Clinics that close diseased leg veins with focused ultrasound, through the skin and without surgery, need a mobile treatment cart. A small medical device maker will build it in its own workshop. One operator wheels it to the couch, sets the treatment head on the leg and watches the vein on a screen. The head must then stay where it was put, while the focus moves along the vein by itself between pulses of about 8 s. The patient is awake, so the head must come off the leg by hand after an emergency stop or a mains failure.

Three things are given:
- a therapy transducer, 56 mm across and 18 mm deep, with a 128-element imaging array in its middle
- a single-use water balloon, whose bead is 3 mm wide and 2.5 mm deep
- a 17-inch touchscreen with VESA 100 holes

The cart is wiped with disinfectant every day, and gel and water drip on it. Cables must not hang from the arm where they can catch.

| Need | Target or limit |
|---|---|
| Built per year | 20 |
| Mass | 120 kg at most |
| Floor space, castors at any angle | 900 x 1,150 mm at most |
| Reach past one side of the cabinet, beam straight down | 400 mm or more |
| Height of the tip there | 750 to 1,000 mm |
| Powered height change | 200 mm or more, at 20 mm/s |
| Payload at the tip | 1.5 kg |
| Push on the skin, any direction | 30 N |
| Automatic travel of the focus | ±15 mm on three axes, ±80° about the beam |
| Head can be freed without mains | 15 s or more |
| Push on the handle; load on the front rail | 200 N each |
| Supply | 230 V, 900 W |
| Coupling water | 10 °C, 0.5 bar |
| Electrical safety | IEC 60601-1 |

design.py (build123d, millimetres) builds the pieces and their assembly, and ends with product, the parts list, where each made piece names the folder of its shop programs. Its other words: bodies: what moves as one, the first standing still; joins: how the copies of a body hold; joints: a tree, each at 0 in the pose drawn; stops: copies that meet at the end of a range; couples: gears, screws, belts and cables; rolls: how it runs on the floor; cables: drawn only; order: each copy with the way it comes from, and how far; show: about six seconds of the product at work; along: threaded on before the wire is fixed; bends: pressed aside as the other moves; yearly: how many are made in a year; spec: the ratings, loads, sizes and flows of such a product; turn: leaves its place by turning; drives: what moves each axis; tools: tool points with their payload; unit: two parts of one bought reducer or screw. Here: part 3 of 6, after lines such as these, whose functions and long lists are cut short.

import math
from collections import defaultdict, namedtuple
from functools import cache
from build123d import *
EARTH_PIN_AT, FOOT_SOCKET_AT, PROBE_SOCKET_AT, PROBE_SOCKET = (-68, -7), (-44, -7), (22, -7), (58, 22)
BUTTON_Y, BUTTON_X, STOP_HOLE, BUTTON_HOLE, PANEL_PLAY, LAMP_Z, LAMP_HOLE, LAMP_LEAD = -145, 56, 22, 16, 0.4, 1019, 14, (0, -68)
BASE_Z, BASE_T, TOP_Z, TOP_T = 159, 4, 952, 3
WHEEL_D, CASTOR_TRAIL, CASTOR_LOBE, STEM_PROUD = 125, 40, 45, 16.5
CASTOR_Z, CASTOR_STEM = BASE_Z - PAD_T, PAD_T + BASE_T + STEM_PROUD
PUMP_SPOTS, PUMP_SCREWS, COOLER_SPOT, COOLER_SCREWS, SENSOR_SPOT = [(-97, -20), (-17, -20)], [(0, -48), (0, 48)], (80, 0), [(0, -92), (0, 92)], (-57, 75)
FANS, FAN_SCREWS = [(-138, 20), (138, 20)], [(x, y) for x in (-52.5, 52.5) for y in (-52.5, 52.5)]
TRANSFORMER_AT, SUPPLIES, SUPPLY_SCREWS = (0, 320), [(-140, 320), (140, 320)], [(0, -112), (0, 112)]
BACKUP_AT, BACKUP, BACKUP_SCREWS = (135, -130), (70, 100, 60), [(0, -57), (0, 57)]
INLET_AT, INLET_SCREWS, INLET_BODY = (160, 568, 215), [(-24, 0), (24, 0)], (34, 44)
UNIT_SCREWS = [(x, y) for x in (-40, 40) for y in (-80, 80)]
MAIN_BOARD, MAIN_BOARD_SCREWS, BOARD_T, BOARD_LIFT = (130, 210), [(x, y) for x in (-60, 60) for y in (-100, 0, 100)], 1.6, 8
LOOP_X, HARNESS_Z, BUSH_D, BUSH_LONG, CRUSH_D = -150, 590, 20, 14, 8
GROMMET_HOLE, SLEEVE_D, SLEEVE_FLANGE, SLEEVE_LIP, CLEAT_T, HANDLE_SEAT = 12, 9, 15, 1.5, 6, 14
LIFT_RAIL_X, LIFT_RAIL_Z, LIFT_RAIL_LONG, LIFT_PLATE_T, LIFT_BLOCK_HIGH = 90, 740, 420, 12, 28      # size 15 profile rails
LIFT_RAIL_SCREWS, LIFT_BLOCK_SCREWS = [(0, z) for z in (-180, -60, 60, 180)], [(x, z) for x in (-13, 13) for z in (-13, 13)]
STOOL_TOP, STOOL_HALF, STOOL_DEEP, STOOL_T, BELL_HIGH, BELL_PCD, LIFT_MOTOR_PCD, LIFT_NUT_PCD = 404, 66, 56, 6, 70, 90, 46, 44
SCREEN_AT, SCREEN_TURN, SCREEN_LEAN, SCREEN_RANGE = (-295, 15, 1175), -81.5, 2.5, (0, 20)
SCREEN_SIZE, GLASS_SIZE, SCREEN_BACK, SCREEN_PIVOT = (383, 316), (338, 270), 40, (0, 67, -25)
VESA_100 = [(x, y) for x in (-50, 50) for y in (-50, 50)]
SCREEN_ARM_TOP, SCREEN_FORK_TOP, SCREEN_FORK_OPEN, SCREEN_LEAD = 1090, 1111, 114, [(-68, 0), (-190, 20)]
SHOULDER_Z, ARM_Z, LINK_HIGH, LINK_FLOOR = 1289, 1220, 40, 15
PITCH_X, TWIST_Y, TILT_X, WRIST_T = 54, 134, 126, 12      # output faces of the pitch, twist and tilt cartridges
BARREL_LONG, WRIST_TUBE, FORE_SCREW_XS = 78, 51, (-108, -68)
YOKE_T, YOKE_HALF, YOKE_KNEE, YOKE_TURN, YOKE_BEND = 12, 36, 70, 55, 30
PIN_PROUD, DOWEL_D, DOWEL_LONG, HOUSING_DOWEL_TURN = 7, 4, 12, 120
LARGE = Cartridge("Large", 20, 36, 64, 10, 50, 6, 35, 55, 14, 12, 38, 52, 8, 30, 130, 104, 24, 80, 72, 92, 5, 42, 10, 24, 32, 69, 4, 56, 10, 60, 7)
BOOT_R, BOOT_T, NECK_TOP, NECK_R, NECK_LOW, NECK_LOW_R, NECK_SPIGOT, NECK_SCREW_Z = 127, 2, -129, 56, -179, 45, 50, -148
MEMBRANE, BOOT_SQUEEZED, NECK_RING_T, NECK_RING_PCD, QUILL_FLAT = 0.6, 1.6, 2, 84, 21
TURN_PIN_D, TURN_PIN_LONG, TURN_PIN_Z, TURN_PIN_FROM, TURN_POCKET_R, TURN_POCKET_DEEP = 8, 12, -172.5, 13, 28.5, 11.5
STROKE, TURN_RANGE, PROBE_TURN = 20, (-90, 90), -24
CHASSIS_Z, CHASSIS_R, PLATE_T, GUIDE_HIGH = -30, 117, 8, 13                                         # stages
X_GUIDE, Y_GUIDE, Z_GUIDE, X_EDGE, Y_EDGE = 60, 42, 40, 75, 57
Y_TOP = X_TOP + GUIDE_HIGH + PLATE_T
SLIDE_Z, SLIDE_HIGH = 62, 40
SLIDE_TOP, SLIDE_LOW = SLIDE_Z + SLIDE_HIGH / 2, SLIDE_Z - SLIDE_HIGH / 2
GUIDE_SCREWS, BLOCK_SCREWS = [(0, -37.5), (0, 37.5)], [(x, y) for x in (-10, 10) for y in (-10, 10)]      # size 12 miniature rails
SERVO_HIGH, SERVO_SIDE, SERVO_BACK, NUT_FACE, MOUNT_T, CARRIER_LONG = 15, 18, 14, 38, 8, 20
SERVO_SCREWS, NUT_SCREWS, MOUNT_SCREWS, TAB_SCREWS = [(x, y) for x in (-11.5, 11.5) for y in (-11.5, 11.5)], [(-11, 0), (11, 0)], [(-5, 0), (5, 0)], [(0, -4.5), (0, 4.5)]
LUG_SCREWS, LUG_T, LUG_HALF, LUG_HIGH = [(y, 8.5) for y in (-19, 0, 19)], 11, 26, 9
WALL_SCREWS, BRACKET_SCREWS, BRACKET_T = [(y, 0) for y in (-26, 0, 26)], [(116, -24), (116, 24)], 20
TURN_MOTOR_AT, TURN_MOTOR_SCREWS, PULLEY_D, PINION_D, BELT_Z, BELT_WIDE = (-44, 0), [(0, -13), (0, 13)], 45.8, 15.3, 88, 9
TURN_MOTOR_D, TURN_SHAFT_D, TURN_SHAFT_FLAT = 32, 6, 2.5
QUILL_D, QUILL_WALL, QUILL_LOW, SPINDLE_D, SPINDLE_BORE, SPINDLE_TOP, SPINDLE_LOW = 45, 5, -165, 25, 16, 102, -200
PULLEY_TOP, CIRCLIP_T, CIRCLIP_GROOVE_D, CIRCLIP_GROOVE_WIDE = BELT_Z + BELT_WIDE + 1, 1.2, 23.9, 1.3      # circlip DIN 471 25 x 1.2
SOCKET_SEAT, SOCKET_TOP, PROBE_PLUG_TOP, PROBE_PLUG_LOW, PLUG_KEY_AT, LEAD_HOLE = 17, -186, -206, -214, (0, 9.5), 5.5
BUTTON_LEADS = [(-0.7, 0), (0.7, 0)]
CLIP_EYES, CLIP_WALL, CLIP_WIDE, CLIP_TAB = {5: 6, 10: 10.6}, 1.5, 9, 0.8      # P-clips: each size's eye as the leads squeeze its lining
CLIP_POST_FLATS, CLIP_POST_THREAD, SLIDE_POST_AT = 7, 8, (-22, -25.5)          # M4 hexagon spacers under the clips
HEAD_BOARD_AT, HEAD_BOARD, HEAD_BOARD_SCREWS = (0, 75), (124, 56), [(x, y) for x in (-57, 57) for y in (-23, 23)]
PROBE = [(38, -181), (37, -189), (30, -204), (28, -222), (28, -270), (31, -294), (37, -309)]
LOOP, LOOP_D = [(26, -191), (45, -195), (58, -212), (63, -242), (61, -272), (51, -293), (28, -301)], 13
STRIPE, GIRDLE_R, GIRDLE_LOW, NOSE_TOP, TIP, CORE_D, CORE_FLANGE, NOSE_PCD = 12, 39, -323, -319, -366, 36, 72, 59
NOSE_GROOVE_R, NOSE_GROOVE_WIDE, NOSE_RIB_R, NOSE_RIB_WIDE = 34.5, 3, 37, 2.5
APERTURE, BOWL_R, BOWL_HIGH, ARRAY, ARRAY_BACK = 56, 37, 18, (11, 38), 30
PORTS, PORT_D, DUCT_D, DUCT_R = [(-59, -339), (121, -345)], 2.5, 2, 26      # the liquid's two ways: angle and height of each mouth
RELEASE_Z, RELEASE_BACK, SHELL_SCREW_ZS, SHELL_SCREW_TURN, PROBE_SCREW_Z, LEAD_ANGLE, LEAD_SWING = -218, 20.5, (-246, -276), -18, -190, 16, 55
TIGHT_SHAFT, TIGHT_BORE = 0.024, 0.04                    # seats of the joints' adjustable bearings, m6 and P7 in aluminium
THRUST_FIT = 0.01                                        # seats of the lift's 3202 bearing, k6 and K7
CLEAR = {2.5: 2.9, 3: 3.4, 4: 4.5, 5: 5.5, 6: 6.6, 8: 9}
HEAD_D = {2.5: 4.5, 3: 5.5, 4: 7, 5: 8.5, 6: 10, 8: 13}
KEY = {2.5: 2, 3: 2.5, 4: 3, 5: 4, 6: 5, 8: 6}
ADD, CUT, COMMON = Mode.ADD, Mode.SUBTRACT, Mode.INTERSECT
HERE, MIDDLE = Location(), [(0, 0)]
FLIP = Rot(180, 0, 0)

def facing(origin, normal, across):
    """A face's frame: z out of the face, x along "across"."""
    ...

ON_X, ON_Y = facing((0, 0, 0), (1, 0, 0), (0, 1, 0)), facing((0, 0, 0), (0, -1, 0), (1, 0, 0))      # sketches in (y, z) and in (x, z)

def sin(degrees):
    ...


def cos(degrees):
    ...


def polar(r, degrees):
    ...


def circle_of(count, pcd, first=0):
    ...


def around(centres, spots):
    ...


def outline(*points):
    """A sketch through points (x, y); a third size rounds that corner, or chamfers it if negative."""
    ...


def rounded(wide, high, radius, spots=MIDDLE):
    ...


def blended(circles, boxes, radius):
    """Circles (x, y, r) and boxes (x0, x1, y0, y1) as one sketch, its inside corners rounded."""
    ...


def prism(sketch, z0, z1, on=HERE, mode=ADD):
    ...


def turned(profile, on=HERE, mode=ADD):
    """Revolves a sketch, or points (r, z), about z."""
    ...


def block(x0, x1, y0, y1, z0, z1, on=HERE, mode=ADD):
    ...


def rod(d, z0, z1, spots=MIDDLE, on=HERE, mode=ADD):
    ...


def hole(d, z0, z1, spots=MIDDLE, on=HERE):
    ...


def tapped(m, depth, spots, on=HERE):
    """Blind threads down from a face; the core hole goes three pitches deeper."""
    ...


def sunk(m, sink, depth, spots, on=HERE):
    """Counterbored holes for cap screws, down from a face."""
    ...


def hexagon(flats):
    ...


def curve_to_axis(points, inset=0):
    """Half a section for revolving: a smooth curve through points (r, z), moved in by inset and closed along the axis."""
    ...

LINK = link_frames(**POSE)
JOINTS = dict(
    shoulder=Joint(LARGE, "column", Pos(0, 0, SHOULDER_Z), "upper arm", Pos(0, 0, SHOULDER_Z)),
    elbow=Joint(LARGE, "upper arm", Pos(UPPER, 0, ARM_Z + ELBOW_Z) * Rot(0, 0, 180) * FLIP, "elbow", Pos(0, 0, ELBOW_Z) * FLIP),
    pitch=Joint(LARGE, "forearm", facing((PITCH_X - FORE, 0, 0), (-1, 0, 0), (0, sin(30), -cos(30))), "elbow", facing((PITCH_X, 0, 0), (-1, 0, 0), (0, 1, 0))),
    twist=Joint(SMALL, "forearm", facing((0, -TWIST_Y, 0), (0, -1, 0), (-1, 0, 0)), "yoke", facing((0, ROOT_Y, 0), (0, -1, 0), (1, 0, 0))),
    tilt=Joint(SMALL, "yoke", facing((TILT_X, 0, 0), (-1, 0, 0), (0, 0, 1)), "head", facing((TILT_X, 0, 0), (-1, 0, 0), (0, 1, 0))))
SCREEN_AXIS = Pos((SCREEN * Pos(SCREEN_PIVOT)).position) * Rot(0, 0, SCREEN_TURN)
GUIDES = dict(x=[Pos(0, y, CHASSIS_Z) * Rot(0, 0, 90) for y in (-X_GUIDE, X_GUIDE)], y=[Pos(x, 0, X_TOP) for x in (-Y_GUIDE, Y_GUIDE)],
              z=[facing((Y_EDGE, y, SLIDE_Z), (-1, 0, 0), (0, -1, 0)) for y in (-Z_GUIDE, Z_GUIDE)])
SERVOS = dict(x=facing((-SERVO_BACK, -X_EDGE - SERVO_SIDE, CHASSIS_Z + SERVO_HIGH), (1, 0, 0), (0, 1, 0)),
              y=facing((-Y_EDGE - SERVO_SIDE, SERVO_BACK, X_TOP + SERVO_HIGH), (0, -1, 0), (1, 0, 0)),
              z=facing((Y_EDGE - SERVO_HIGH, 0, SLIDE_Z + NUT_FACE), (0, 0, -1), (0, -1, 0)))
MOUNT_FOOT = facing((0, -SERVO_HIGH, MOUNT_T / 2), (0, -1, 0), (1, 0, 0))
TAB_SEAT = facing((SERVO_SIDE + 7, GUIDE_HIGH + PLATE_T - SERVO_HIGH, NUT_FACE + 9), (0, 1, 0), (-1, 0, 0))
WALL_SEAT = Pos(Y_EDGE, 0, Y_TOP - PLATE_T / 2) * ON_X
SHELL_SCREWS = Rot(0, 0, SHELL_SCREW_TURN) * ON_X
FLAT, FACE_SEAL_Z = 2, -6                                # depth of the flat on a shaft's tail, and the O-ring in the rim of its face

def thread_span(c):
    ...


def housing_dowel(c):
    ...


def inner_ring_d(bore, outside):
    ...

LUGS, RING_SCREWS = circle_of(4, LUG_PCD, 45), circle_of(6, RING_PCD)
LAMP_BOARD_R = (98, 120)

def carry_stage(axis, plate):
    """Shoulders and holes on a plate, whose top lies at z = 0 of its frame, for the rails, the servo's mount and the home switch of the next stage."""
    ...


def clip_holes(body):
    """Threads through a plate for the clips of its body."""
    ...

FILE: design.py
@cache
def make_z_plate():
    face, low = facing((Y_EDGE, 0, 0), (-1, 0, 0), (0, -1, 0)), Y_TOP - PLATE_T
    with BuildPart() as part:
        prism(outline((-47, low, 4), (47, low, 4), (47, 114, 4), (-47, 114, 4)), -PLATE_T, 0, face)
        prism(rounded(52, 60, 10, [(0, 52)]), -PLATE_T, 0, face, CUT)
        carry_stage("z", face)
        hole(CLEAR[4], 0, PLATE_T, WALL_SCREWS + LUG_SCREWS, WALL_SEAT)
        clip_holes("y stage")
    return part.part


QUILL_SEAT, SPINDLE_FLAT = QUILL_D - 1, SPINDLE_D / 2 - 1


@cache
def make_z_slide():
    back, mx, (px, py) = Y_EDGE - GUIDE_HIGH, TURN_MOTOR_AT[0], SLIDE_POST_AT
    with BuildPart() as part:
        half = [(mx - 17, 19, 10), (-21, 19, 6), (-14, 26, 14), (14, 26, 20), (back - PLATE_T, 22, 4.2), (back - PLATE_T, 54), (back, 54), (back, 22, 4.2), (Y_EDGE - 4, 22, 2)]
        near = [(x, -y, *radius) for x, y, *radius in half]
        ear = [(px - 8, near[0][1], 6), (px - 8, py - 7, 6), (px + 8, py - 7, 6), (px + 14, near[2][1], 6)]
        prism(outline(near[0], *ear, *near[3:], *half[::-1]), SLIDE_LOW, SLIDE_TOP)
        tapped(4, CLIP_POST_THREAD + 1, [SLIDE_POST_AT], Pos(0, 0, SLIDE_TOP))
        prism(rounded(60, 36, 6, [(55, 0)]), SLIDE_Z, SLIDE_TOP, mode=CUT)
        block(back, 100, -50, 50, SLIDE_Z, SLIDE_TOP, mode=CUT)
        block(-100, mx + TURN_MOTOR_D / 2 + 1.5, -50, 50, SLIDE_LOW, SLIDE_TOP - 5, mode=CUT)
        hole(QUILL_SEAT, SLIDE_LOW, SLIDE_TOP)
        hole(15, NUT_FACE, NUT_FACE + SLIDE_HIGH / 2, on=SERVOS["z"])
        hole(CLEAR[3], NUT_FACE, NUT_FACE + SLIDE_HIGH / 2, NUT_SCREWS, SERVOS["z"])
        hole(13, SLIDE_TOP - 5, SLIDE_TOP, [TURN_MOTOR_AT])
        for d, spot in zip((CLEAR[3], 4.8), around([TURN_MOTOR_AT], TURN_MOTOR_SCREWS)):      # the motor swings in the wide hole to tighten the belt
            hole(d, SLIDE_TOP - 5, SLIDE_TOP, [spot])
        for on in GUIDES["z"]:
            hole(CLEAR[3], GUIDE_HIGH, GUIDE_HIGH + PLATE_T, BLOCK_SCREWS, on)
    return part.part


@cache
def make_servo_mount():
    """Open at the top, so that the servo goes in with its nut on."""
    with BuildPart() as part:
        prism(outline((-15, -SERVO_HIGH), (15, -SERVO_HIGH), (15, 15, 2), (-15, 15, 2)), 0, MOUNT_T)
        hole(15, 0, MOUNT_T)
        block(-7.5, 7.5, 0, 20, 0, MOUNT_T, mode=CUT)
        sunk(2.5, 3, MOUNT_T, SERVO_SCREWS, Pos(0, 0, MOUNT_T))
        tapped(3, 6, MOUNT_SCREWS, MOUNT_FOOT)
    return part.part


@cache
def make_nut_carrier():
    seat = TAB_SEAT.position.Y
    with BuildPart() as part:
        prism(outline((-15, -10, 2), (SERVO_SIDE - 2.6, -10, 2), (SERVO_SIDE - 2.6, seat, 2.6), (SERVO_SIDE + 12, seat), (SERVO_SIDE + 12, seat + 5), (-15, seat + 5, 2)), NUT_FACE, NUT_FACE + CARRIER_LONG)
        hole(15, NUT_FACE, NUT_FACE + CARRIER_LONG)
        hole(CLEAR[3], NUT_FACE, NUT_FACE + CARRIER_LONG, NUT_SCREWS)
        hole(CLEAR[3], 0, 5, TAB_SCREWS, TAB_SEAT)
    return part.part


@cache
def make_quill():
    r, bore, seat = QUILL_D / 2, QUILL_D / 2 - QUILL_WALL, (37 - TIGHT_BORE / 2) / 2      # 6805 bearings
    with BuildPart() as part:
        turned([(seat, SLIDE_TOP, -0.5), (QUILL_SEAT / 2 - 0.03, SLIDE_TOP, -0.5), (QUILL_SEAT / 2 - 0.03, SLIDE_LOW), (r, SLIDE_LOW), (r, QUILL_LOW, -0.5), (seat, QUILL_LOW, -0.5),
                (seat, QUILL_LOW + 7), (bore, QUILL_LOW + 7), (bore, SLIDE_TOP - 7), (seat, SLIDE_TOP - 7)])
        block(-10, 10, QUILL_FLAT, r + 1, NECK_SCREW_Z - 5, NECK_SCREW_Z + 5, mode=CUT)
    return part.part


@cache
def make_spindle():
    """With the probe, it hangs on the upper bearing by a circlip over the pulley."""
    r, bore, floor = SPINDLE_D / 2 + 0.005, SPINDLE_BORE / 2, CIRCLIP_GROOVE_D / 2
    with BuildPart() as part:
        turned([(bore, SPINDLE_TOP, -1), (r, SPINDLE_TOP, -0.5), (r, SLIDE_TOP - 7), (14, SLIDE_TOP - 7), (14, QUILL_LOW + 7), (r, QUILL_LOW + 7), (r, SPINDLE_LOW, -0.5),
                (SOCKET_SEAT / 2, SPINDLE_LOW, -0.5), (SOCKET_SEAT / 2, SOCKET_TOP + 1), (bore, SOCKET_TOP + 1.5)])
        turned([(x, PULLEY_TOP + z) for x, z in ((floor, 0), (r + 1, 0), (r + 1, CIRCLIP_GROOVE_WIDE), (floor, CIRCLIP_GROOVE_WIDE))], mode=CUT)
        block(-10, 10, SPINDLE_FLAT, r + 1, PROBE_SCREW_Z - 5, PROBE_SCREW_Z + 5, mode=CUT)
        block(-10, 10, SPINDLE_FLAT, r + 1, SLIDE_TOP + 1, SPINDLE_TOP, mode=CUT)
    return part.part


# ---------------------------------------------------------------- probe
CORE_SHOULDER = NOSE_TOP + 4.5
NOSE_BORE, NOSE_SCREWS, BOWL_SEAT = 48, circle_of(4, NOSE_PCD, 45), TIP + BOWL_HIGH


@cache
def make_probe_core():
    r, plug, socket = CORE_D / 2, NOSE_BORE / 2 - 0.03, SPINDLE_D / 2 + 0.03
    with BuildPart() as part:
        turned([(socket, QUILL_LOW, -0.5), (14.3, QUILL_LOW), (14.3, QUILL_LOW - 1), (r, QUILL_LOW - 1, -0.5), (r, CORE_SHOULDER), (CORE_FLANGE / 2, CORE_SHOULDER, -0.5), (CORE_FLANGE / 2, NOSE_TOP, -0.5),
                (plug, NOSE_TOP), (plug, NOSE_TOP - 3), (22.85, NOSE_TOP - 3), (22.85, NOSE_TOP - 5), (plug, NOSE_TOP - 5), (plug, NOSE_TOP - 8, -1), (11, NOSE_TOP - 8, -0.5), (11, PROBE_PLUG_LOW), (socket, PROBE_PLUG_LOW)])
        hole(CLEAR[3], NOSE_TOP, CORE_SHOULDER, NOSE_SCREWS)
        hole(5, -r - 1, 0, [(0, PROBE_SCREW_Z)], ON_Y)
        hole(TURN_PIN_D + 0.1, -r - 1, 0, [(0, TURN_PIN_Z)], ON_Y)
        hole(3, -r - 1, r + 1, [(0, z) for z in SHELL_SCREW_ZS], SHELL_SCREWS)
        hole(LEAD_HOLE, -r - 1, r + 1, [(0, RELEASE_Z)], ON_X)
    return part.part


@cache
def make_probe_nose():
    """The balloon's bead snaps over the rib into the groove behind it. The tubes plug into the balloon's own thick wall, in which two ring channels lie over the two ports;
    from these, ducts lead down through the bowl and stay clear of the dry bore."""
    back, front = GIRDLE_LOW - NOSE_GROOVE_WIDE, GIRDLE_LOW - NOSE_GROOVE_WIDE - NOSE_RIB_WIDE
    with BuildPart() as part:
        turned([(NOSE_BORE / 2, NOSE_TOP, -1), (CORE_FLANGE / 2, NOSE_TOP, -0.5), (CORE_FLANGE / 2, GIRDLE_LOW), (NOSE_GROOVE_R, GIRDLE_LOW), (NOSE_GROOVE_R, back),
                (NOSE_RIB_R, back), (NOSE_RIB_R, front, -0.8), (35.5, front), (35.5, front - 2), (APERTURE / 2 + 1.5, TIP), (APERTURE / 2 + 0.05, TIP), (APERTURE / 2 + 0.05, BOWL_SEAT),
                (NOSE_BORE / 2 - 2.5, BOWL_SEAT), (NOSE_BORE / 2 - 2.5, NOSE_TOP - 10), (NOSE_BORE / 2, NOSE_TOP - 10)])
        tapped(3, 9, NOSE_SCREWS, Pos(0, 0, NOSE_TOP))
        for angle, z in PORTS:
            turned([(0, -0.3 * PORT_D), (PORT_D / 2, 0), (PORT_D / 2, 15), (0, 15)], Rot(0, 0, angle) * Pos(DUCT_R - 1.5, 0, z) * ON_X, CUT)
            hole(DUCT_D, BOWL_SEAT, z, [polar(DUCT_R, angle)])
    return part.part


@cache
def make_probe_frame():
    """The girdle and the two spines that the shells close against; polyurethane sealant fills the seams."""
    with BuildPart() as part:
        turned(curve_to_axis(PROBE, 0.3))
        block(-STRIPE / 2, STRIPE / 2, -50, 50, TIP, 0, mode=COMMON)
        turned([(20, PROBE[-1][1]), (GIRDLE_R - 1, PROBE[-1][1], 1.5), (GIRDLE_R, GIRDLE_LOW), (CORE_FLANGE / 2 + 0.2, GIRDLE_LOW), (CORE_FLANGE / 2 + 0.2, CORE_SHOULDER), (20, CORE_SHOULDER)])
        hole(CORE_D + 0.4, TIP, 0)
        hole(6.5, CORE_SHOULDER, CORE_SHOULDER + 3.5, NOSE_SCREWS)
        hole(6, -50, 0, [(0, PROBE_SCREW_Z)], ON_Y)
    return part.part


LOOP_LINE = Edge.make_spline([Vector(x, 0, z) for x, z in LOOP])


def loop_bar(d):
    with BuildPart() as part:
        with BuildSketch(Plane(LOOP_LINE @ 0, x_dir=(0, 1, 0), z_dir=LOOP_LINE % 0)):
            Circle(d / 2)
        sweep(path=LOOP_LINE)
    return part.part


@cache
def make_probe_shell():
    screws = [(0, z) for z in SHELL_SCREW_ZS]
    with BuildPart() as part:
        turned(curve_to_axis(PROBE), Rot(0, 0, 180))
        add(loop_bar(LOOP_D))
        hole(CORE_D + 11, PROBE[-1][1] + 3, PROBE[0][1] - 3)
        rod(10, 10, 25, screws, SHELL_SCREWS)
        rod(18, 10, 25, [(0, RELEASE_Z)], ON_X)
        hole(CORE_D + 0.04, TIP, 0)
        block(-100, STRIPE / 2 + 0.2, -50, 50, TIP, 0, mode=CUT)
        hole(CLEAR[3], 0, 35, screws, SHELL_SCREWS)
        hole(6.2, CORE_D / 2 + 4, 35, screws, SHELL_SCREWS)
        hole(12.1, 0, 36, [(0, RELEASE_Z)], ON_X)
    return part.part


# ---------------------------------------------------------------- boards
@cache
def make_main_board():
    with BuildPart() as part:
        prism(rounded(*MAIN_BOARD, 3), 0, BOARD_T)
        hole(3.2, 0, BOARD_T, MAIN_BOARD_SCREWS)
    return part.part


@cache
def make_motion_board():
    with BuildPart() as part:
        prism(rounded(*HEAD_BOARD, 3), 0, BOARD_T)
        hole(3.2, 0, BOARD_T, HEAD_BOARD_SCREWS)
    return part.part


@cache
def make_lamp_board():
    with BuildPart() as part:
        rod(2 * LAMP_BOARD_R[1], 0, BOARD_T)
        hole(2 * LAMP_BOARD_R[0], 0, BOARD_T)
        hole(3.2, 0, BOARD_T, RING_SCREWS)
    return part.part

# ---------------------------------------------------------------- standard parts
@cache
def make_cap_screw(m, long):
    with BuildPart() as part:
        turned([(0, -long), (m / 2, -long, -0.1 * m), (m / 2, 0), (HEAD_D[m] / 2, 0), (HEAD_D[m] / 2, m, -0.1 * m), (0, m)])
        prism(hexagon(KEY[m]), 0.45 * m, m, mode=CUT)
    return part.part


@cache
def make_button_screw(m, long):
    d, high, key = {4: (7.6, 2.2, 2.5), 6: (10.5, 3.3, 4)}[m]
    with BuildPart() as part:
        turned([(0, -long), (m / 2, -long, -0.1 * m), (m / 2, 0), (d / 2, 0), (d / 2, high, 0.8 * high), (0, high)])
        prism(hexagon(key), 0.35 * high, high, mode=CUT)
    return part.part


@cache
def make_tapping_screw(d, long):
    head, high = {2.9: (5.5, 2.4), 3.5: (6.6, 2.9)}[d]
    with BuildPart() as part:
        turned([(0, -long), (0.1 * d, -long), (d / 2, 0.8 * d - long), (d / 2, 0), (head / 2, 0), (head / 2, high, 1), (0, high)])
        for turn in (0, 90):
            block(-0.45 * d, 0.45 * d, -0.35, 0.35, high - 1.4, high, Rot(0, 0, turn), CUT)
    return part.part


@cache
def make_set_screw(m, long):
    with BuildPart() as part:
        turned([(0, -long), (m / 2, -long, -0.6), (m / 2, 0), (0, 0)])
        prism(hexagon(m / 2), -m / 2, 0, mode=CUT)
    return part.part


@cache
def make_nut(m):
    flats, high, collar = {5: (8, 4.7, 0), 6: (10, 5.2, 0), 8: (13, 6.8, 2.4), 12: (18, 10.8, 3.6)}[m]
    with BuildPart() as part:
        prism(hexagon(flats), 0, high)
        if collar:
            rod(0.94 * flats, high, high + collar)
        hole(m, 0, high + collar)
    return part.part


@cache
def make_pin(d, long):
    with BuildPart() as part:
        turned([(0, 0), (d / 2, 0, -0.1 * d), (d / 2, long, -0.1 * d), (0, long)])
    return part.part


@cache
def make_sleeve(bore, outside, z0, z1):
    """Bearing rings, inserts, stand-offs, spacers and magnets."""
    with BuildPart() as part:
        rod(outside, z0, z1)
        if bore:
            hole(bore, z0, z1)
    return part.part


def make_inner_ring(bore, outside, wide):
    return make_sleeve(bore, inner_ring_d(bore, outside), 0, wide)


def make_outer_ring(bore, outside, wide):
    return make_sleeve(inner_ring_d(bore, outside) + 0.1, outside, 0, wide)


@cache
def make_clinch_nut():
    with BuildPart() as part:
        turned([(2.5, -0.9), (3.2, -0.9), (3.2, 0), (4.35, 0), (4.35, 2), (2.5, 2)])
    return part.part


@cache
def make_flanged_sleeve(long):
    """Takes a screw's force through a plastic wall."""
    with BuildPart() as part:
        turned([(CLEAR[6] / 2, 0), (SLEEVE_D / 2, 0), (SLEEVE_D / 2, long), (SLEEVE_FLANGE / 2, long), (SLEEVE_FLANGE / 2, long + SLEEVE_LIP), (CLEAR[6] / 2, long + SLEEVE_LIP)])
    return part.part


@cache
def make_grommet():
    r = GROMMET_HOLE / 2
    with BuildPart() as part:
        turned([(4, -1.5), (r + 0.7, -1.5, -0.6), (r + 0.7, 0), (r, 0), (r, TOP_T), (r + 1.5, TOP_T), (r + 1.5, TOP_T + 1.5), (4, TOP_T + 1.5)])
    return part.part


@cache
def make_earth_lug():
    with BuildPart() as part:
        prism(blended([(0, 0, 4)], [(0, 14, -2, 2)], 1), 0, 0.8)
        block(7, 14, -2, 2, 0, 4)
        hole(4.3, 0, 0.8)
    return part.part


@cache
def make_o_ring(bore, cord):
    with BuildPart() as part:
        Torus((bore + cord) / 2, cord / 2)
    return part.part


# ---------------------------------------------------------------- bought units of the joints
def d_bore(c, z0, z1):
    with BuildSketch() as sketch:
        Circle(c.tail / 2)
        split(bisect_by=Plane.YZ.offset(c.tail / 2 - FLAT), keep=Keep.BOTTOM)
    prism(sketch.sketch, z0, z1, mode=CUT)


def encoder_screws(c):
    return circle_of(2, c.encoder_d - 7, 90)


@cache
def make_locknut(c):
    top, nose = thread_span(c)[0], inner_ring_d(c.journal, c.race) / 2 - 0.25
    with BuildPart() as part:
        turned([(c.journal / 2, top), (nose, top), (c.nut_d / 2, top - 2), (c.nut_d / 2, top - c.nut_t), (c.journal / 2, top - c.nut_t)])
        for turn in range(0, 360, 90):
            block(c.nut_d / 2 - 2, c.nut_d, -2.5, 2.5, top - c.nut_t, top, Rot(0, 0, turn), CUT)
    return part.part


@cache
def make_brake_body(c):
    """A tooth brake: springs close two fine face gears with 15 degree flanks. 270 N at a radius of 37 hold 60 N m, and 160 N at 31 hold 30 N m."""
    top, low = -c.length, -c.length - c.brake_t
    with BuildPart() as part:
        rod(c.body - 2, low, top)
        hole(c.tail + 8.2, low, top)
        sunk(c.brake_m, c.brake_t - 2 * c.brake_m, c.brake_t, circle_of(3, c.brake_pcd, 60), Pos(0, 0, low) * FLIP)
        hole(3, low, low + 8, encoder_screws(c))
        hole(4, 0, c.body, [(0, low + 4)], ON_X)                        # for the key of the hub's clamp screw
    return part.part


@cache
def make_shaft_hub(c, z0, z1):
    """The turning part of a brake or an encoder: a slit hub that its own screw clamps on the shaft's flat."""
    with BuildPart() as part:
        rod(c.tail + 8, z0, z1)
        d_bore(c, z0, z1)
        block(-0.5, 0.5, 0, c.tail, z0, z1, mode=CUT)
    return part.part


def make_brake_hub(c):
    return make_shaft_hub(c, -c.length - c.brake_t + 1, -c.length - 1)


def make_encoder_ring(c):
    return make_shaft_hub(c, -c.length - c.brake_t - c.encoder_t, -c.length - c.brake_t - 1)


@cache
def make_encoder_body(c):
    top = -c.length - c.brake_t
    with BuildPart() as part:
        rod(c.encoder_d, top - c.encoder_t, top)
        hole(c.tail + 8.2, top - c.encoder_t, top)
        sunk(3, c.encoder_t - 4, c.encoder_t, encoder_screws(c), Pos(0, 0, top - c.encoder_t) * FLIP)
        hole(3, -c.encoder_d, 0, [(0, top - c.encoder_t / 2)], ON_X)    # for the key of the ring's clamp screw
    return part.part


@cache
def make_lip_seal(c):
    r, shaft, low = c.seal_d / 2 + 0.1, c.tail / 2 - 0.01, -c.length
    with BuildPart() as part:
        turned([(shaft + 1, low), (r, low), (r, low + c.seal_t, -0.7), (r - 2, low + c.seal_t), (r - 2, low + 2), (shaft + 3, low + 2), (shaft + 3, low + 6), (shaft + 1, low + 6), (shaft, low + 5), (shaft + 1, low + 2)])
    return part.part


BALANCER_CAM, BALANCER_GAP, BALANCER_LONG, BALANCER_LEAD = 26, 22, 87, (4.6, 25)


@cache
def make_balancer_drum():
    """Rollers on a face cam press a stack of disc springs, which stores 55 J. The cam is cut so that the torque follows the cosine of the pitch, as the head's weight does;
    the screw in the end sets its size. The harness leaves through the gap between cam and springs."""
    z = BARREL_LONG + WRIST_T
    cam, end = z + BALANCER_CAM, z + BALANCER_LONG
    with BuildPart() as part:
        turned([(0, z), (51, z), (51, cam), (44, cam), (44, end, -3), (0, end)])
        prism(hexagon(17), end, end + 7)
        hole(40.2, z, cam)
        block(-60, 14, -60, 60, cam, cam + BALANCER_GAP, mode=CUT)
        hole(4, z, cam, [BALANCER_LEAD])
        sunk(5, BALANCER_LONG - 12, BALANCER_LONG, circle_of(4, LARGE.pcd, 45), Pos(0, 0, end))
    return part.part


@cache
def make_balancer_arbor():
    """Slit, and clamped on the shaft's flat."""
    top = -LARGE.seat - BARREL_LONG - WRIST_T - 1
    with BuildPart() as part:
        rod(40, top - BALANCER_CAM + 2, top)
        d_bore(LARGE, -LARGE.end, top)
        hole(LARGE.bore + 4, -200, top)
        block(-0.5, 0.5, 0, 20, -LARGE.end, top, mode=CUT)
    return part.part


# ---------------------------------------------------------------- bought units of the lift and the stages
@cache
def make_guide_rail(wide, high, long, m, pitch, pegs):
    count = long // pitch + 1 - (long % pitch == 0)
    with BuildPart() as part:
        block(-wide / 2, wide / 2, -long / 2, long / 2, 0, high)
        sunk(m, m + 0.5, high, [(0, pitch * (k - (count - 1) / 2)) for k in range(count)], Pos(0, 0, high))
        if pegs:
            rod(3, high, high + 3, [(0, -pegs - 1.5), (0, pegs + 1.5)])
    return part.part


@cache
def make_guide_block(wide, high, long, rail_wide, rail_high, m, screws):
    with BuildPart() as part:
        block(-wide / 2, wide / 2, -long / 2, long / 2, 3, high)
        block(-rail_wide / 2 - 0.02, rail_wide / 2 + 0.02, -long, long, 0, rail_high + 0.02, mode=CUT)
        hole(m, high - 1.5 * m, high, screws)
    return part.part


def make_lift_rail():
    return make_guide_rail(15, 15, LIFT_RAIL_LONG, 4, 60, 0)


def make_lift_block():
    return make_guide_block(34, LIFT_BLOCK_HIGH, 61, 15, 15, 4, tuple(LIFT_BLOCK_SCREWS))


def make_stage_rail():
    return make_guide_rail(12, 8, 96, 3, 25, 22.5 + STROKE)


def make_stage_block():
    return make_guide_block(27, GUIDE_HIGH, 45, 12, 8, 3, tuple(BLOCK_SCREWS))


@cache
def make_lift_motor():
    with BuildPart() as part:
        turned([(0, -175), (22, -175, -1), (22, -155), (29, -155, -2), (29, -50), (26, -50), (26, 0), (14, 0), (14, 2), (6.05, 2), (6.05, -20), (0, -20)])
        hole(5, -10, 0, circle_of(4, LIFT_MOTOR_PCD))
        block(-8, 8, 28, 36, -150, -130)
    return part.part


@cache
def make_lift_motor_shaft():
    with BuildPart() as part:
        turned([(0, -20), (6, -20), (6, 32, -0.5), (0, 32)])
    return part.part


@cache
def make_coupling():
    with BuildPart() as part:
        turned([(6, 0), (16, 0, -1), (16, 36, -1), (7.5, 36), (7.5, 18), (6, 18)])
    return part.part


@cache
def make_lift_screw():
    journal = (15 + THRUST_FIT) / 2
    with BuildPart() as part:
        turned([(0, -40), (7.49, -40, -0.5), (7.49, -16), (journal, -16), (journal, 0), (10, 0), (10, 350, -2), (0, 350)])
    return part.part


@cache
def make_lift_nut():
    with BuildPart() as part:
        turned([(10.05, -12), (27.5, -12, -0.5), (27.5, 0), (14.97, 0), (14.97, 28, -1), (10.05, 28)])
        hole(CLEAR[5], -12, 0, circle_of(4, LIFT_NUT_PCD, 45))
    return part.part


@cache
def make_harness_bush():
    """Split rubber; pushed into its hole, it closes on the cables."""
    r = BUSH_D / 2 + 0.3
    with BuildPart() as part:
        turned([(r - 2.5, -BUSH_LONG), (r, -BUSH_LONG, -1), (r, 0), (r + 2, 0), (r + 2, 2), (r - 2.5, 2)])
    return part.part


def clip_eye(size):
    """The middle of a P-clip's eye (y, z), from the foot of its screw."""
    r = CLIP_EYES[size] / 2 + CLIP_WALL
    return r + CLIP_WIDE / 2, r


@cache
def make_p_clip(size):
    reach, r = eye = clip_eye(size)
    half = CLIP_WIDE / 2
    with BuildPart() as part:
        prism(outline((-half, -4, 3), (half, -4, 3), (half, reach), (-half, reach)), 0, CLIP_TAB)
        rod(2 * r, -half, half, [eye], ON_X)
        hole(CLIP_EYES[size], -half, half, [eye], ON_X)
        hole(4.3, 0, CLIP_TAB)
    return part.part


@cache
def make_clip_post(high):
    with BuildPart() as part:
        prism(hexagon(CLIP_POST_FLATS), 0, high)
        turned([(0, -CLIP_POST_THREAD), (2, -CLIP_POST_THREAD, -0.4), (2, 0), (0, 0)])
        tapped(4, CLIP_POST_THREAD + 2, MIDDLE, Pos(0, 0, high))
    return part.part


@cache
def make_spindle_socket():
    """The harness's end, in the spindle's lower end: 160 pads at a pitch of 1.27 round one coaxial contact, and a hole for the plug's key."""
    spigot, head = SOCKET_SEAT / 2 + 0.045, SPINDLE_D / 2 - 0.2
    with BuildPart() as part:
        turned([(0, PROBE_PLUG_TOP), (head, PROBE_PLUG_TOP, -0.5), (head, SPINDLE_LOW), (spigot, SPINDLE_LOW), (spigot, SOCKET_TOP, -1), (0, SOCKET_TOP)])
        hole(3.1, PROBE_PLUG_TOP, PROBE_PLUG_TOP + 5.5, [PLUG_KEY_AT])
    return part.part


@cache
def make_probe_plug():
    """Potted, and bonded into the core, whose dry bore it shuts; its sprung contacts meet the socket as the probe is pushed on."""
    with BuildPart() as part:
        turned([(0, PROBE_PLUG_LOW), (SPINDLE_D / 2, PROBE_PLUG_LOW, -0.5), (SPINDLE_D / 2, PROBE_PLUG_TOP), (0, PROBE_PLUG_TOP)])
        turned([(0, 0), (1.5, 0), (1.5, 5, -0.8), (0, 5)], Pos(*PLUG_KEY_AT, PROBE_PLUG_TOP))
    return part.part


@cache
def make_lead_seal():
    """Squeezed by a tenth."""
    with BuildPart() as part:
        rod(LEAD_HOLE + 0.7, 0, 6)
        hole(1, 0, 6, BUTTON_LEADS)
    return part.part


@cache
def make_proximity_switch(high):
    with BuildPart() as part:
        block(-5, 5, -4, 4, 0, high)
        block(-5, 5, 4, 7, 0, high - 1)
        sunk(3, high - 3, high, MIDDLE, Pos(0, 0, high))
    return part.part


@cache
def make_servo():
    with BuildPart() as part:
        prism(outline((-14, -14, -1), (14, -14, -1), (14, 14, -1), (-14, 14, -1)), -8, 0)
        rod(27, -40, -8)
        rod(24, -52, -40)
        rod(14.96, 0, 2)
        hole(5.1, -12, 2)
        hole(2.5, -6, 0, SERVO_SCREWS)
    return part.part


@cache
def make_ball_screw():
    with BuildPart() as part:
        turned([(0, -12), (2.5, -12), (2.5, 2.2), (4, 2.2), (4, NUT_FACE + 21 + STROKE, -0.5), (0, NUT_FACE + 21 + STROKE)])
    return part.part


@cache
def make_ball_nut():
    with BuildPart() as part:
        rod(28, NUT_FACE - 4, NUT_FACE)
        block(-20, 20, -8, 8, 0, NUT_FACE, mode=COMMON)
        rod(14.96, NUT_FACE, NUT_FACE + 18)
        hole(8.1, 0, NUT_FACE + 18)
        hole(3, 0, NUT_FACE, NUT_SCREWS)
    return part.part


@cache
def make_turn_motor():
    r, bore = TURN_MOTOR_D / 2, TURN_SHAFT_D / 2 + 0.05
    with BuildPart() as part:
        turned([(0, -43), (11, -43), (11, -35), (r, -35), (r, 0), (5.98, 0), (5.98, 2), (bore, 2), (bore, -8), (0, -8)])
        hole(3, -6, 0, TURN_MOTOR_SCREWS)
    return part.part


@cache
def make_turn_motor_shaft():
    with BuildPart() as part:
        rod(TURN_SHAFT_D, -8, 21)
        block(-TURN_SHAFT_D, -TURN_SHAFT_FLAT, -TURN_SHAFT_D, TURN_SHAFT_D, 4, 21, mode=CUT)
    return part.part


HUB_SCREW_Z = -2.6                                       # below the belt


@cache
def make_pinion():
    """Its flange guides the belt's upper edge, as the pulley's guides the lower."""
    r, flange, top = PINION_D / 2, BELT_WIDE + 0.8, BELT_WIDE + 1.8
    with BuildPart() as part:
        turned([(TURN_SHAFT_D / 2, -5.5), (6.5, -5.5), (6.5, -0.2), (r, -0.2), (r, flange), (r + 2, flange), (r + 2, top), (TURN_SHAFT_D / 2, top)])
        block(-TURN_SHAFT_D / 2 - 0.5, -TURN_SHAFT_FLAT, -2, 2, -5.5, top)
        hole(3, -7, 0, [(0, HUB_SCREW_Z)], ON_X)
    return part.part


@cache
def make_pulley():
    r, bore = PULLEY_D / 2, SPINDLE_D / 2 + 0.03
    with BuildPart() as part:
        turned([(bore, SLIDE_TOP), (14.3, SLIDE_TOP), (14.3, SLIDE_TOP + 1), (r + 1.5, SLIDE_TOP + 1), (r + 1.5, BELT_Z - 0.2), (r, BELT_Z - 0.2), (r, PULLEY_TOP), (bore, PULLEY_TOP)])
        hole(3, -r - 2, 0, [(0, BELT_Z + HUB_SCREW_Z)], ON_Y)
    return part.part


@cache
def make_circlip():
    """Its lugs lie over the spindle's flat."""
    r, back, lug = CIRCLIP_GROOVE_D / 2, 3, 4.4
    with BuildPart() as part:
        rod(2 * (r + lug), 0, CIRCLIP_T)
        block(-6, 6, 0, r + lug, 0, CIRCLIP_T, mode=COMMON)
        rod(2 * (r + back) - 1.4, 0, CIRCLIP_T, [(0, -0.7)])
        hole(CIRCLIP_GROOVE_D, 0, CIRCLIP_T)
        block(-1.5, 1.5, 0, r + lug, 0, CIRCLIP_T, mode=CUT)
        hole(2, 0, CIRCLIP_T, [(x, 13.7) for x in (-3.7, 3.7)])
    return part.part


@cache
def make_belt():
    with BuildPart() as part:
        for more, mode in ((1.2, ADD), (0, CUT)):
            (x, _), big, small = TURN_MOTOR_AT, PULLEY_D / 2 + more, PINION_D / 2 + more
            angle = math.degrees(math.acos((big - small) / x))
            with BuildSketch() as loop:
                Circle(big)
                with Locations(TURN_MOTOR_AT):
                    Circle(small)
                (ax, ay), (bx, by) = polar(big, angle), polar(small, angle)
                Polygon((ax, -ay), (ax, ay), (x + bx, by), (x + bx, -by), align=None)
            prism(loop.sketch, BELT_Z, BELT_Z + BELT_WIDE, mode=mode)
    return part.part


# ---------------------------------------------------------------- bought units of the probe
@cache
def make_therapy_bowl():
    r = APERTURE / 2
    with BuildPart() as part:
        rod(APERTURE, TIP, BOWL_SEAT)
        with Locations((0, 0, TIP - math.sqrt(BOWL_R ** 2 - (r - 0.5) ** 2))):
            Sphere(BOWL_R, mode=CUT)
        prism(rounded(ARRAY[0] + 0.1, ARRAY[1] + 0.1, 2), TIP, BOWL_SEAT, mode=CUT)
        hole(DUCT_D, TIP, BOWL_SEAT, [polar(DUCT_R, angle) for angle, _ in PORTS])
    return part.part


@cache
def make_imaging_array():
    with BuildPart() as part:
        prism(rounded(*ARRAY, 2), TIP + 7, TIP + ARRAY_BACK)
        prism(rounded(ARRAY[0] - 4, ARRAY[1] - 4, 1), TIP + 7, TIP + 7.5, mode=CUT)
    return part.part


@cache
def make_release_button():
    with BuildPart() as part:
        turned([(0, RELEASE_BACK), (6, RELEASE_BACK), (6, 28.6), (8, 28.6), (8, 31, 1), (6, 31), (6, 35, 3.5), (0, 35)])
    return part.part


@cache
def make_release_knob():
    with BuildPart() as part:
        turned([(0, RELEASE_BACK), (6, RELEASE_BACK), (6, 28.6), (7, 28.6), (7, 32), (10, 32, 2), (10, 43, 8), (0, 43)])
    return part.part


SENSOR_CLIP = facing(LOOP_LINE @ 0.18, LOOP_LINE % 0.18, (0, 1, 0))
SENSOR_EYE = Vector(33, 25, RELEASE_Z)


@cache
def make_movement_sensor():
    """Clips on a loop of the probe, and is drawn in the probe's frame."""
    root = (SENSOR_CLIP * Pos(LOOP_D / 2 + 2, 0, 0)).position
    with BuildPart() as part:
        rod(LOOP_D + 7, -5, 5, on=SENSOR_CLIP)
        rod(5, -2, (SENSOR_EYE - root).length, on=Location(Plane(root, z_dir=SENSOR_EYE - root)))
        with Locations(SENSOR_EYE):
            Sphere(9)
        add(loop_bar(LOOP_D + 0.1), mode=CUT)
        block(0.5 - LOOP_D / 2, LOOP_D / 2 - 0.5, -20, 0, -6, 6, SENSOR_CLIP, CUT)
    return part.part


@cache
def make_lead_plug():
    with BuildPart() as part:
        rod(6, -10, 2)
        rod(9, -4, 20, [(0, -5)], Rot(90, 0, 0) * Rot(0, 0, 180))
    return part.part


# ---------------------------------------------------------------- bought units of the cart
@cache
def make_screen():
    (w, h), up = SCREEN_SIZE, ON_Y
    with BuildPart() as part:
        prism(rounded(w, h, 11), -14, 0, up)
        fillet(part.edges().filter_by(lambda e: abs(e.center().Y - 7) > 6), 3)
        with BuildSketch() as seam:
            RectangleRounded(w + 2, h + 2, 12)
            RectangleRounded(w - 1.4, h - 1.4, 10.3, mode=CUT)
        prism(seam.sketch, -5, -4.3, up, CUT)
        prism(rounded(w - 90, h - 80, 20), -SCREEN_BACK, -14, up)
        block(-GLASS_SIZE[0] / 2, GLASS_SIZE[0] / 2, -GLASS_SIZE[1] / 2, GLASS_SIZE[1] / 2, -4, 0, up, CUT)
        hole(4, -SCREEN_BACK, 9 - SCREEN_BACK, VESA_100, up)
    return part.part


@cache
def make_screen_glass():
    with BuildPart() as part:
        block(-GLASS_SIZE[0] / 2, GLASS_SIZE[0] / 2, -GLASS_SIZE[1] / 2, GLASS_SIZE[1] / 2, -4, -2, ON_Y)
    return part.part


@cache
def make_mount_plate():
    """VESA 100 plate of the screen's friction hinge."""
    _, y, z = SCREEN_PIVOT
    with BuildPart() as part:
        prism(rounded(118, 118, 8), -SCREEN_BACK - 3, -SCREEN_BACK, ON_Y)
        for x in (-21, 15.1):
            prism(outline((SCREEN_BACK + 3, z - 16), (y + 12, z - 12, 8), (y + 12, z + 12, 8), (SCREEN_BACK + 3, z + 24)), x, x + 5.9, ON_X)
        rod(10, -21, 21, [(y, z)], ON_X)
        hole(CLEAR[4], -SCREEN_BACK - 3, -SCREEN_BACK, VESA_100, ON_Y)
    return part.part


@cache
def make_mount_post():
    """Its origin is the hinge's axis; the two faces of its nose are the stops."""
    low, reach = SCREEN_ARM_TOP - SCREEN_AXIS.position.Z, SCREEN_PIVOT[1] - SCREEN_BACK - 3
    nose = lambda lean, along: (-reach * cos(lean) + along * sin(lean), reach * sin(lean) + along * cos(lean))
    with BuildPart() as part:
        rod(46, low, low + 6)
        prism(outline((12, low + 6), (12, 14, 8), nose(SCREEN_RANGE[1], 12), nose(SCREEN_RANGE[1], 2), nose(SCREEN_RANGE[0], -2), nose(SCREEN_RANGE[0], -14), (-12, -26), (-12, low + 6)), -15, 15, ON_X)
        hole(10.05, -15, 15, on=ON_X)
        hole(8, low, low + 18)
    return part.part


@cache
def make_castor_stem():
    with BuildPart() as part:
        turned([(0, -30), (8, -30), (8, -8), (24, -8), (24, 0), (6, 0), (6, CASTOR_STEM, -1), (0, CASTOR_STEM)])
    return part.part


WHEEL_Z = WHEEL_D / 2 - CASTOR_Z


@cache
def make_castor_fork():
    with BuildPart() as part:
        prism(outline((-28, -8.1), (28, -8.1), (CASTOR_TRAIL + 22, -45, 30), (CASTOR_TRAIL + 14, WHEEL_Z - 14, 12), (CASTOR_TRAIL - 16, WHEEL_Z - 14, 12), (-28, -34, 10)), -23, 23, ON_X)
        hole(WHEEL_D + 6, -17, 17, [(CASTOR_TRAIL, WHEEL_Z)], ON_X)
        rod(12, -17, 17, [(CASTOR_TRAIL, WHEEL_Z)], ON_X)
        prism(outline((36, -21), (92, -29), (92, -24), (36, -15)), -16, 16, ON_X)
        hole(16.1, -30.1, 0)
    return part.part


@cache
def make_castor_wheel():
    r = WHEEL_D / 2
    with BuildPart() as part:
        turned([(6.05, -16.9), (14, -16.9), (16, -6), (r - 14, -6), (r - 12, -16), (r, -16, 8), (r, 16, 8), (r - 12, 16), (r - 14, 6), (16, 6), (14, 16.9), (6.05, 16.9)])
    return part.part


@cache
def make_transformer():
    """Its centre is potted."""
    with BuildPart() as part:
        turned([(4.5, 0), (95, 0, 16), (95, 88, 16), (60, 88), (60, 91), (4.5, 91)])
    return part.part


@cache
def make_power_supply(wide):
    with BuildPart() as part:
        block(-wide / 2, wide / 2, -104, 104, 0, 115)
        block(-15, 15, -120, 120, 0, 2)
        block(-20, 20, -116, -104, 85, 105)
        hole(CLEAR[4], 0, 2, SUPPLY_SCREWS)
    return part.part


@cache
def make_backup_unit():
    wide, long, high = BACKUP
    with BuildPart() as part:
        prism(rounded(wide, long, 3), 0, high)
        block(-15, 15, -long / 2 - 14, long / 2 + 14, 0, 2)
        hole(CLEAR[4], 0, 2, BACKUP_SCREWS)
    return part.part


@cache
def make_rack_unit(wide, high, slots):
    """A cased unit with its row of cards, fins or sockets at the front."""
    with BuildPart() as part:
        block(-wide / 2, wide / 2, -120, 120, 0, high)
        for k in range(slots):
            x = (k + 0.5) * (wide - 16) / slots - wide / 2 + 8
            block(x - 4, x + 4, 112, 120, 10, high - 10, mode=CUT)
        block(-20, 20, -128, -120, high - 40, high - 20)
        hole(4, 0, 10, UNIT_SCREWS)
    return part.part


@cache
def make_fan():
    with BuildPart() as part:
        prism(rounded(120, 120, 6), 0, 25)
        hole(114, 3, 25)
        rod(44, 3, 23)
        for turn in range(0, 360, 72):
            block(15, 55, -11, 11, -0.6, 0.6, Rot(0, 0, turn) * Pos(0, 0, 14) * Rot(35, 0, 0))
            hole(30, 0, 3, [polar(39, turn)])
        hole(CLEAR[4], 0, 25, FAN_SCREWS)
    return part.part


@cache
def make_pump():
    with BuildPart() as part:
        prism(rounded(72, 108, 6), -5, 0)
        prism(rounded(57, 57, 5), -70, -5)
        prism(rounded(66, 78, 4), 0, 36)
        prism(outline((-28, -34, 4), (28, -34, 4), (28, -14, 4), (0, 6, 12), (-28, -14, 4)), 36, 41)
        rod(6, 36, 44, [(-20, -26), (20, -26)])
        block(8, 30, 24, 30, 36, 43)
        block(-40, 40, 10, 16, 18, 36, mode=CUT)
        hole(4, -5, 0, PUMP_SCREWS)
    return part.part


@cache
def make_cooler():
    """The soft pouch is pressed in from the front, between two lips. The fan under the shrouded fins blows 40 m3/h up through them, for 0.15 K/W."""
    with BuildPart() as part:
        prism(rounded(96, 196, 6), -6, 0)
        block(-42, 42, -120, 80, -88, -6)
        for k in range(-7, 8):
            block(5.4 * k - 1.8, 5.4 * k + 1.8, -80, 80, -87, -39, mode=CUT)
        block(-40, 40, -95, -80, -87, -8, mode=CUT)
        fan = facing((0, -120, -47), (0, 1, 0), (1, 0, 0))
        hole(76, 0, 25, on=fan)
        rod(34, 0, 25, on=fan)
        for turn in range(0, 360, 72):
            block(14, 38.5, -9, 9, -0.6, 0.6, fan * Rot(0, 0, turn) * Pos(0, 0, 12) * Rot(35, 0, 0))
        prism(rounded(84, 164, 4), 0, 38)
        block(-35, 35, -72, 90, 8, 32, mode=CUT)
        prism(rounded(56, 140, 10, [(0, 25)]), 32, 38, mode=CUT)
        hole(4, -9, 0, COOLER_SCREWS)
    return part.part


@cache
def make_panel_part(hole_d, deep, bezel_d, stem, cap_d, cap):
    """Push buttons, lamps and round sockets; the panel's face lies at z = 0."""
    with BuildPart() as part:
        turned([(0, -deep), (hole_d / 2, -deep), (hole_d / 2, 0), (bezel_d / 2, 0), (bezel_d / 2, stem), (cap_d / 2, stem), (cap_d / 2, stem + cap, 0.8 * min(cap, cap_d / 2)), (0, stem + cap)])
    return part.part


def barbs(edge, behind, wide):
    """The two spring catches of a snap-in part, 0.6 over the edge of its cut-out."""
    for side in (-1, 1):
        prism(outline((side * (edge - 1), -behind), (side * (edge + 0.6), -behind), (side * (edge - 1), -behind - 7)), -wide / 2, wide / 2, ON_Y)


@cache
def make_red_lamp():
    with BuildPart() as part:
        add(make_panel_part(LAMP_HOLE - 0.2, 16, 19, 2, 15, 6))
        barbs(LAMP_HOLE / 2, 4.4, 3)
    return part.part


@cache
def make_stop_button():
    with BuildPart() as part:
        turned([(0, -45), (STOP_HOLE / 2, -45), (STOP_HOLE / 2, 0), (12.5, 0), (12.5, 52), (0, 52)])
    return part.part


@cache
def make_stop_mushroom():
    with BuildPart() as part:
        turned([(0, 52), (13, 52), (13, 59), (17, 59), (17, 62, 1), (9, 66, 12), (0, 66)])
    return part.part


@cache
def make_panel_nut(d):
    with BuildPart() as part:
        prism(hexagon(d + 4), 0, 3)
        hole(d, 0, 3)
    return part.part


@cache
def make_foot_socket():
    with BuildPart() as part:
        prism(rounded(22, 26, 2), 0, 2)
        rod(BUTTON_HOLE, -18, 6)
        hole(12, -6, 6)
        rod(3, -6, 1, circle_of(2, 5))
    return part.part


@cache
def make_probe_socket():
    w, h = PROBE_SOCKET
    with BuildPart() as part:
        prism(rounded(w - 0.4, h - 0.4, 1), -28, 0)
        barbs(w / 2, 6.1, 12)
        prism(rounded(w + 3, h + 3, 2), 0, 1)
        prism(rounded(w - 3, h - 3, 1), -16, 1, mode=CUT)
        rod(6, -16, -6)
    return part.part


@cache
def make_mains_inlet():
    with BuildPart() as part:
        prism(rounded(*INLET_BODY, 2), -55, 12)
        prism(rounded(58, 48, 4), 0, 3)
        block(-14, 14, -16, 6, -5, 12, mode=CUT)
        hole(CLEAR[3], 0, 3, INLET_SCREWS)
    return part.part


# ---------------------------------------------------------------- places, joins and order of assembly
# Screws into metal, set screws and the bearings' locknuts go in with medium thread-locker. "glue" on a shaft or pin is retaining compound.
PLACES, BODIES, JOINS, STEPS = defaultdict(list), defaultdict(list, cart=[]), [], [[]]
UP, DOWN, FORWARD, BACK, LEFT, RIGHT = (0, 0, 1), (0, 0, -1), (0, -1, 0), (0, 1, 0), (-1, 0, 0), (1, 0, 0)


def numbers(vector):
    return [round(v, 4) + 0.0 for v in Vector(vector)]


def point(on, *at):
    return numbers((on * Pos(*at)).position)


def way(on, direction=UP):
    return numbers((on * Pos(direction)).position - on.position)


def at_spots(on, spots, z=0):
    return [on * Pos(x, y, z) for x, y in spots]


def copy(piece, body, place):
    PLACES[piece].append(place)
    BODIES[body].append(name := f"{piece}-{len(PLACES[piece])}")
    return name


def put(names, *moves):
    """One step: the way that the copies come from and its length, or several such moves from their place outward."""
    route = {"from": list(moves[0]), "travel": moves[1]} if len(moves) == 2 else {"path": [numbers(Vector(w) * s) for w, s in zip(moves[::2], moves[1::2])]} if moves else {}
    STEPS[-1].append({"put": names, **route})


def fit(piece, body, places, *moves, join=None):
    """Places the copies of a piece in one step; join: (kind, the copies that they are joined to)."""
    names = [copy(piece, body, place) for place in (places if isinstance(places, list) else [places])]
    put(names, *moves)
    JOINS.extend([name, other, join[0]] for name in names for other in (join or [0])[1:])
    return names if isinstance(places, list) else names[0]


def fit_unit(parts, place, *moves):
    """The fixed and moving parts, (piece, body), of one bought unit."""
    put(names := [copy(piece, body, place) for piece, body in parts], *moves)
    return names


def screws(size, body, on, spots, z=0, *moves, kind="Screw"):
    """Screws on a face; moves: the length that they come along their axes, and the rest of their way."""
    return fit(f"{kind} {size}", body, at_spots(on, spots, z), way(on), *(moves or [float(size.partition("x")[2]) + 2]))


def fit_in_panel(pieces, face, thick, d, *nut_moves):
    """A button or socket from the front of a panel, and its nut from behind."""
    fit_unit([(piece, "cart") for piece in pieces], face, way(face), 100)
    fit(f"Panel nut M{d}", "cart", face * Pos(0, 0, -thick) * FLIP, way(face, DOWN), *(nut_moves or [40]))


def begin():
    STEPS.append([])


def end(name, *moves):
    """Ends a group that is built aside, and puts it in."""
    steps = STEPS.pop()
    STEPS[-1].append({"group": name, "steps": steps})
    put(["@" + name], *moves)


def bearing(name, inner_body, outer_body, place, direction, shaft=None, housing=None, travel=70):
    rings = fit_unit([(name + " inner ring", inner_body), (name + " outer ring", outer_body)], place, direction, travel)
    JOINS.extend([ring, seat, "press"] for ring, seat in zip(rings, (shaft, housing)) if seat)
    return rings


BRAKES, STOP_PINS, RING_BOLTS = {}, {}, []
SEATED = dict(shoulder="Column head-1", elbow="Upper link-1", pitch="Forearm barrel-1", twist="Wrist bracket-1", tilt="Yoke-1")


def fit_cartridge(name):
    """The first bearing is pressed on the bare shaft, which stands on its output face. The housing, warmed to 90 C, takes both; the second bearing is then pressed home by a sleeve on both its rings."""
    j = JOINTS[name]
    c, fixed, turning, size = j.size, LINK[j.holder] * j.seat, LINK[j.carrier] * j.face, j.size.name
    out, tail = way(fixed), way(fixed, DOWN)
    fit("Dowel", j.holder, fixed * Pos(*housing_dowel(c), -c.seat - DOWEL_LONG / 2), out, 15, join=("press", SEATED[name]))
    begin()
    housing = fit(f"{size} housing", j.holder, fixed)
    STOP_PINS[name] = fit(f"{size} stop pin", j.holder, fixed * Pos(c.pin_r, 0, PIN_PROUD - 2 - c.pin_long), out, 30, join=("press", housing))
    begin()
    shaft = fit(f"{size} shaft", j.carrier, turning)
    bearing(f"{size} bearing", j.carrier, j.holder, fixed * Pos(0, 0, -c.first - c.wide), tail, shaft, housing, c.end)
    fit("Dowel", j.carrier, turning * Pos(*polar(c.face_pcd / 2, 30), -7), out, 15, join=("press", shaft))
    if c.seal_d:
        fit("Face seal", j.carrier, turning * Pos(0, 0, FACE_SEAL_Z), out, 15)
    end(f"{name} shaft", out, c.end + 5)
    bearing(f"{size} bearing", j.carrier, j.holder, fixed * Pos(0, 0, -c.second - c.wide), tail, shaft, housing, c.end)
    fit(f"{size} locknut", j.carrier, turning, tail, 90)
    if c.seal_d:
        fit("Lip seal", j.holder, fixed, tail, 70, join=("press", housing))
    for unit, moving, low, size_of_screw, spots in (("brake", "hub", -c.length - 2 * c.brake_m, f"M{c.brake_m}x{4 * c.brake_m}", circle_of(3, c.brake_pcd, 60)),
                                                    ("encoder", "ring", -c.length - c.brake_t - 4, "M3x10", encoder_screws(c))):
        put(pair := [copy(f"{size} {unit} body", j.holder, fixed), copy(f"{size} {unit} {moving}", j.carrier, turning)], tail, 70)
        JOINS.append([pair[1], shaft, "clamp"])
        screws(size_of_screw, j.holder, fixed * Pos(0, 0, low) * FLIP, spots)
        BRAKES.setdefault(name, pair)
    end(f"{name} cartridge", out, c.end - c.seat + 5)
    screws(f"M{c.m}x{4 * c.m}", j.holder, fixed, circle_of(6, c.pcd, 30), 2 * c.m - c.seat, *((60, RIGHT, 400) if name == "elbow" else ()))


def bolt_to_shaft(name):
    j = JOINTS[name]
    screws(*(("M6x25", j.carrier) if j.size is LARGE else ("M5x20", j.carrier)), LINK[j.carrier] * j.face, circle_of(6, j.size.face_pcd), LINK_FLOOR if j.size is LARGE else YOKE_T)
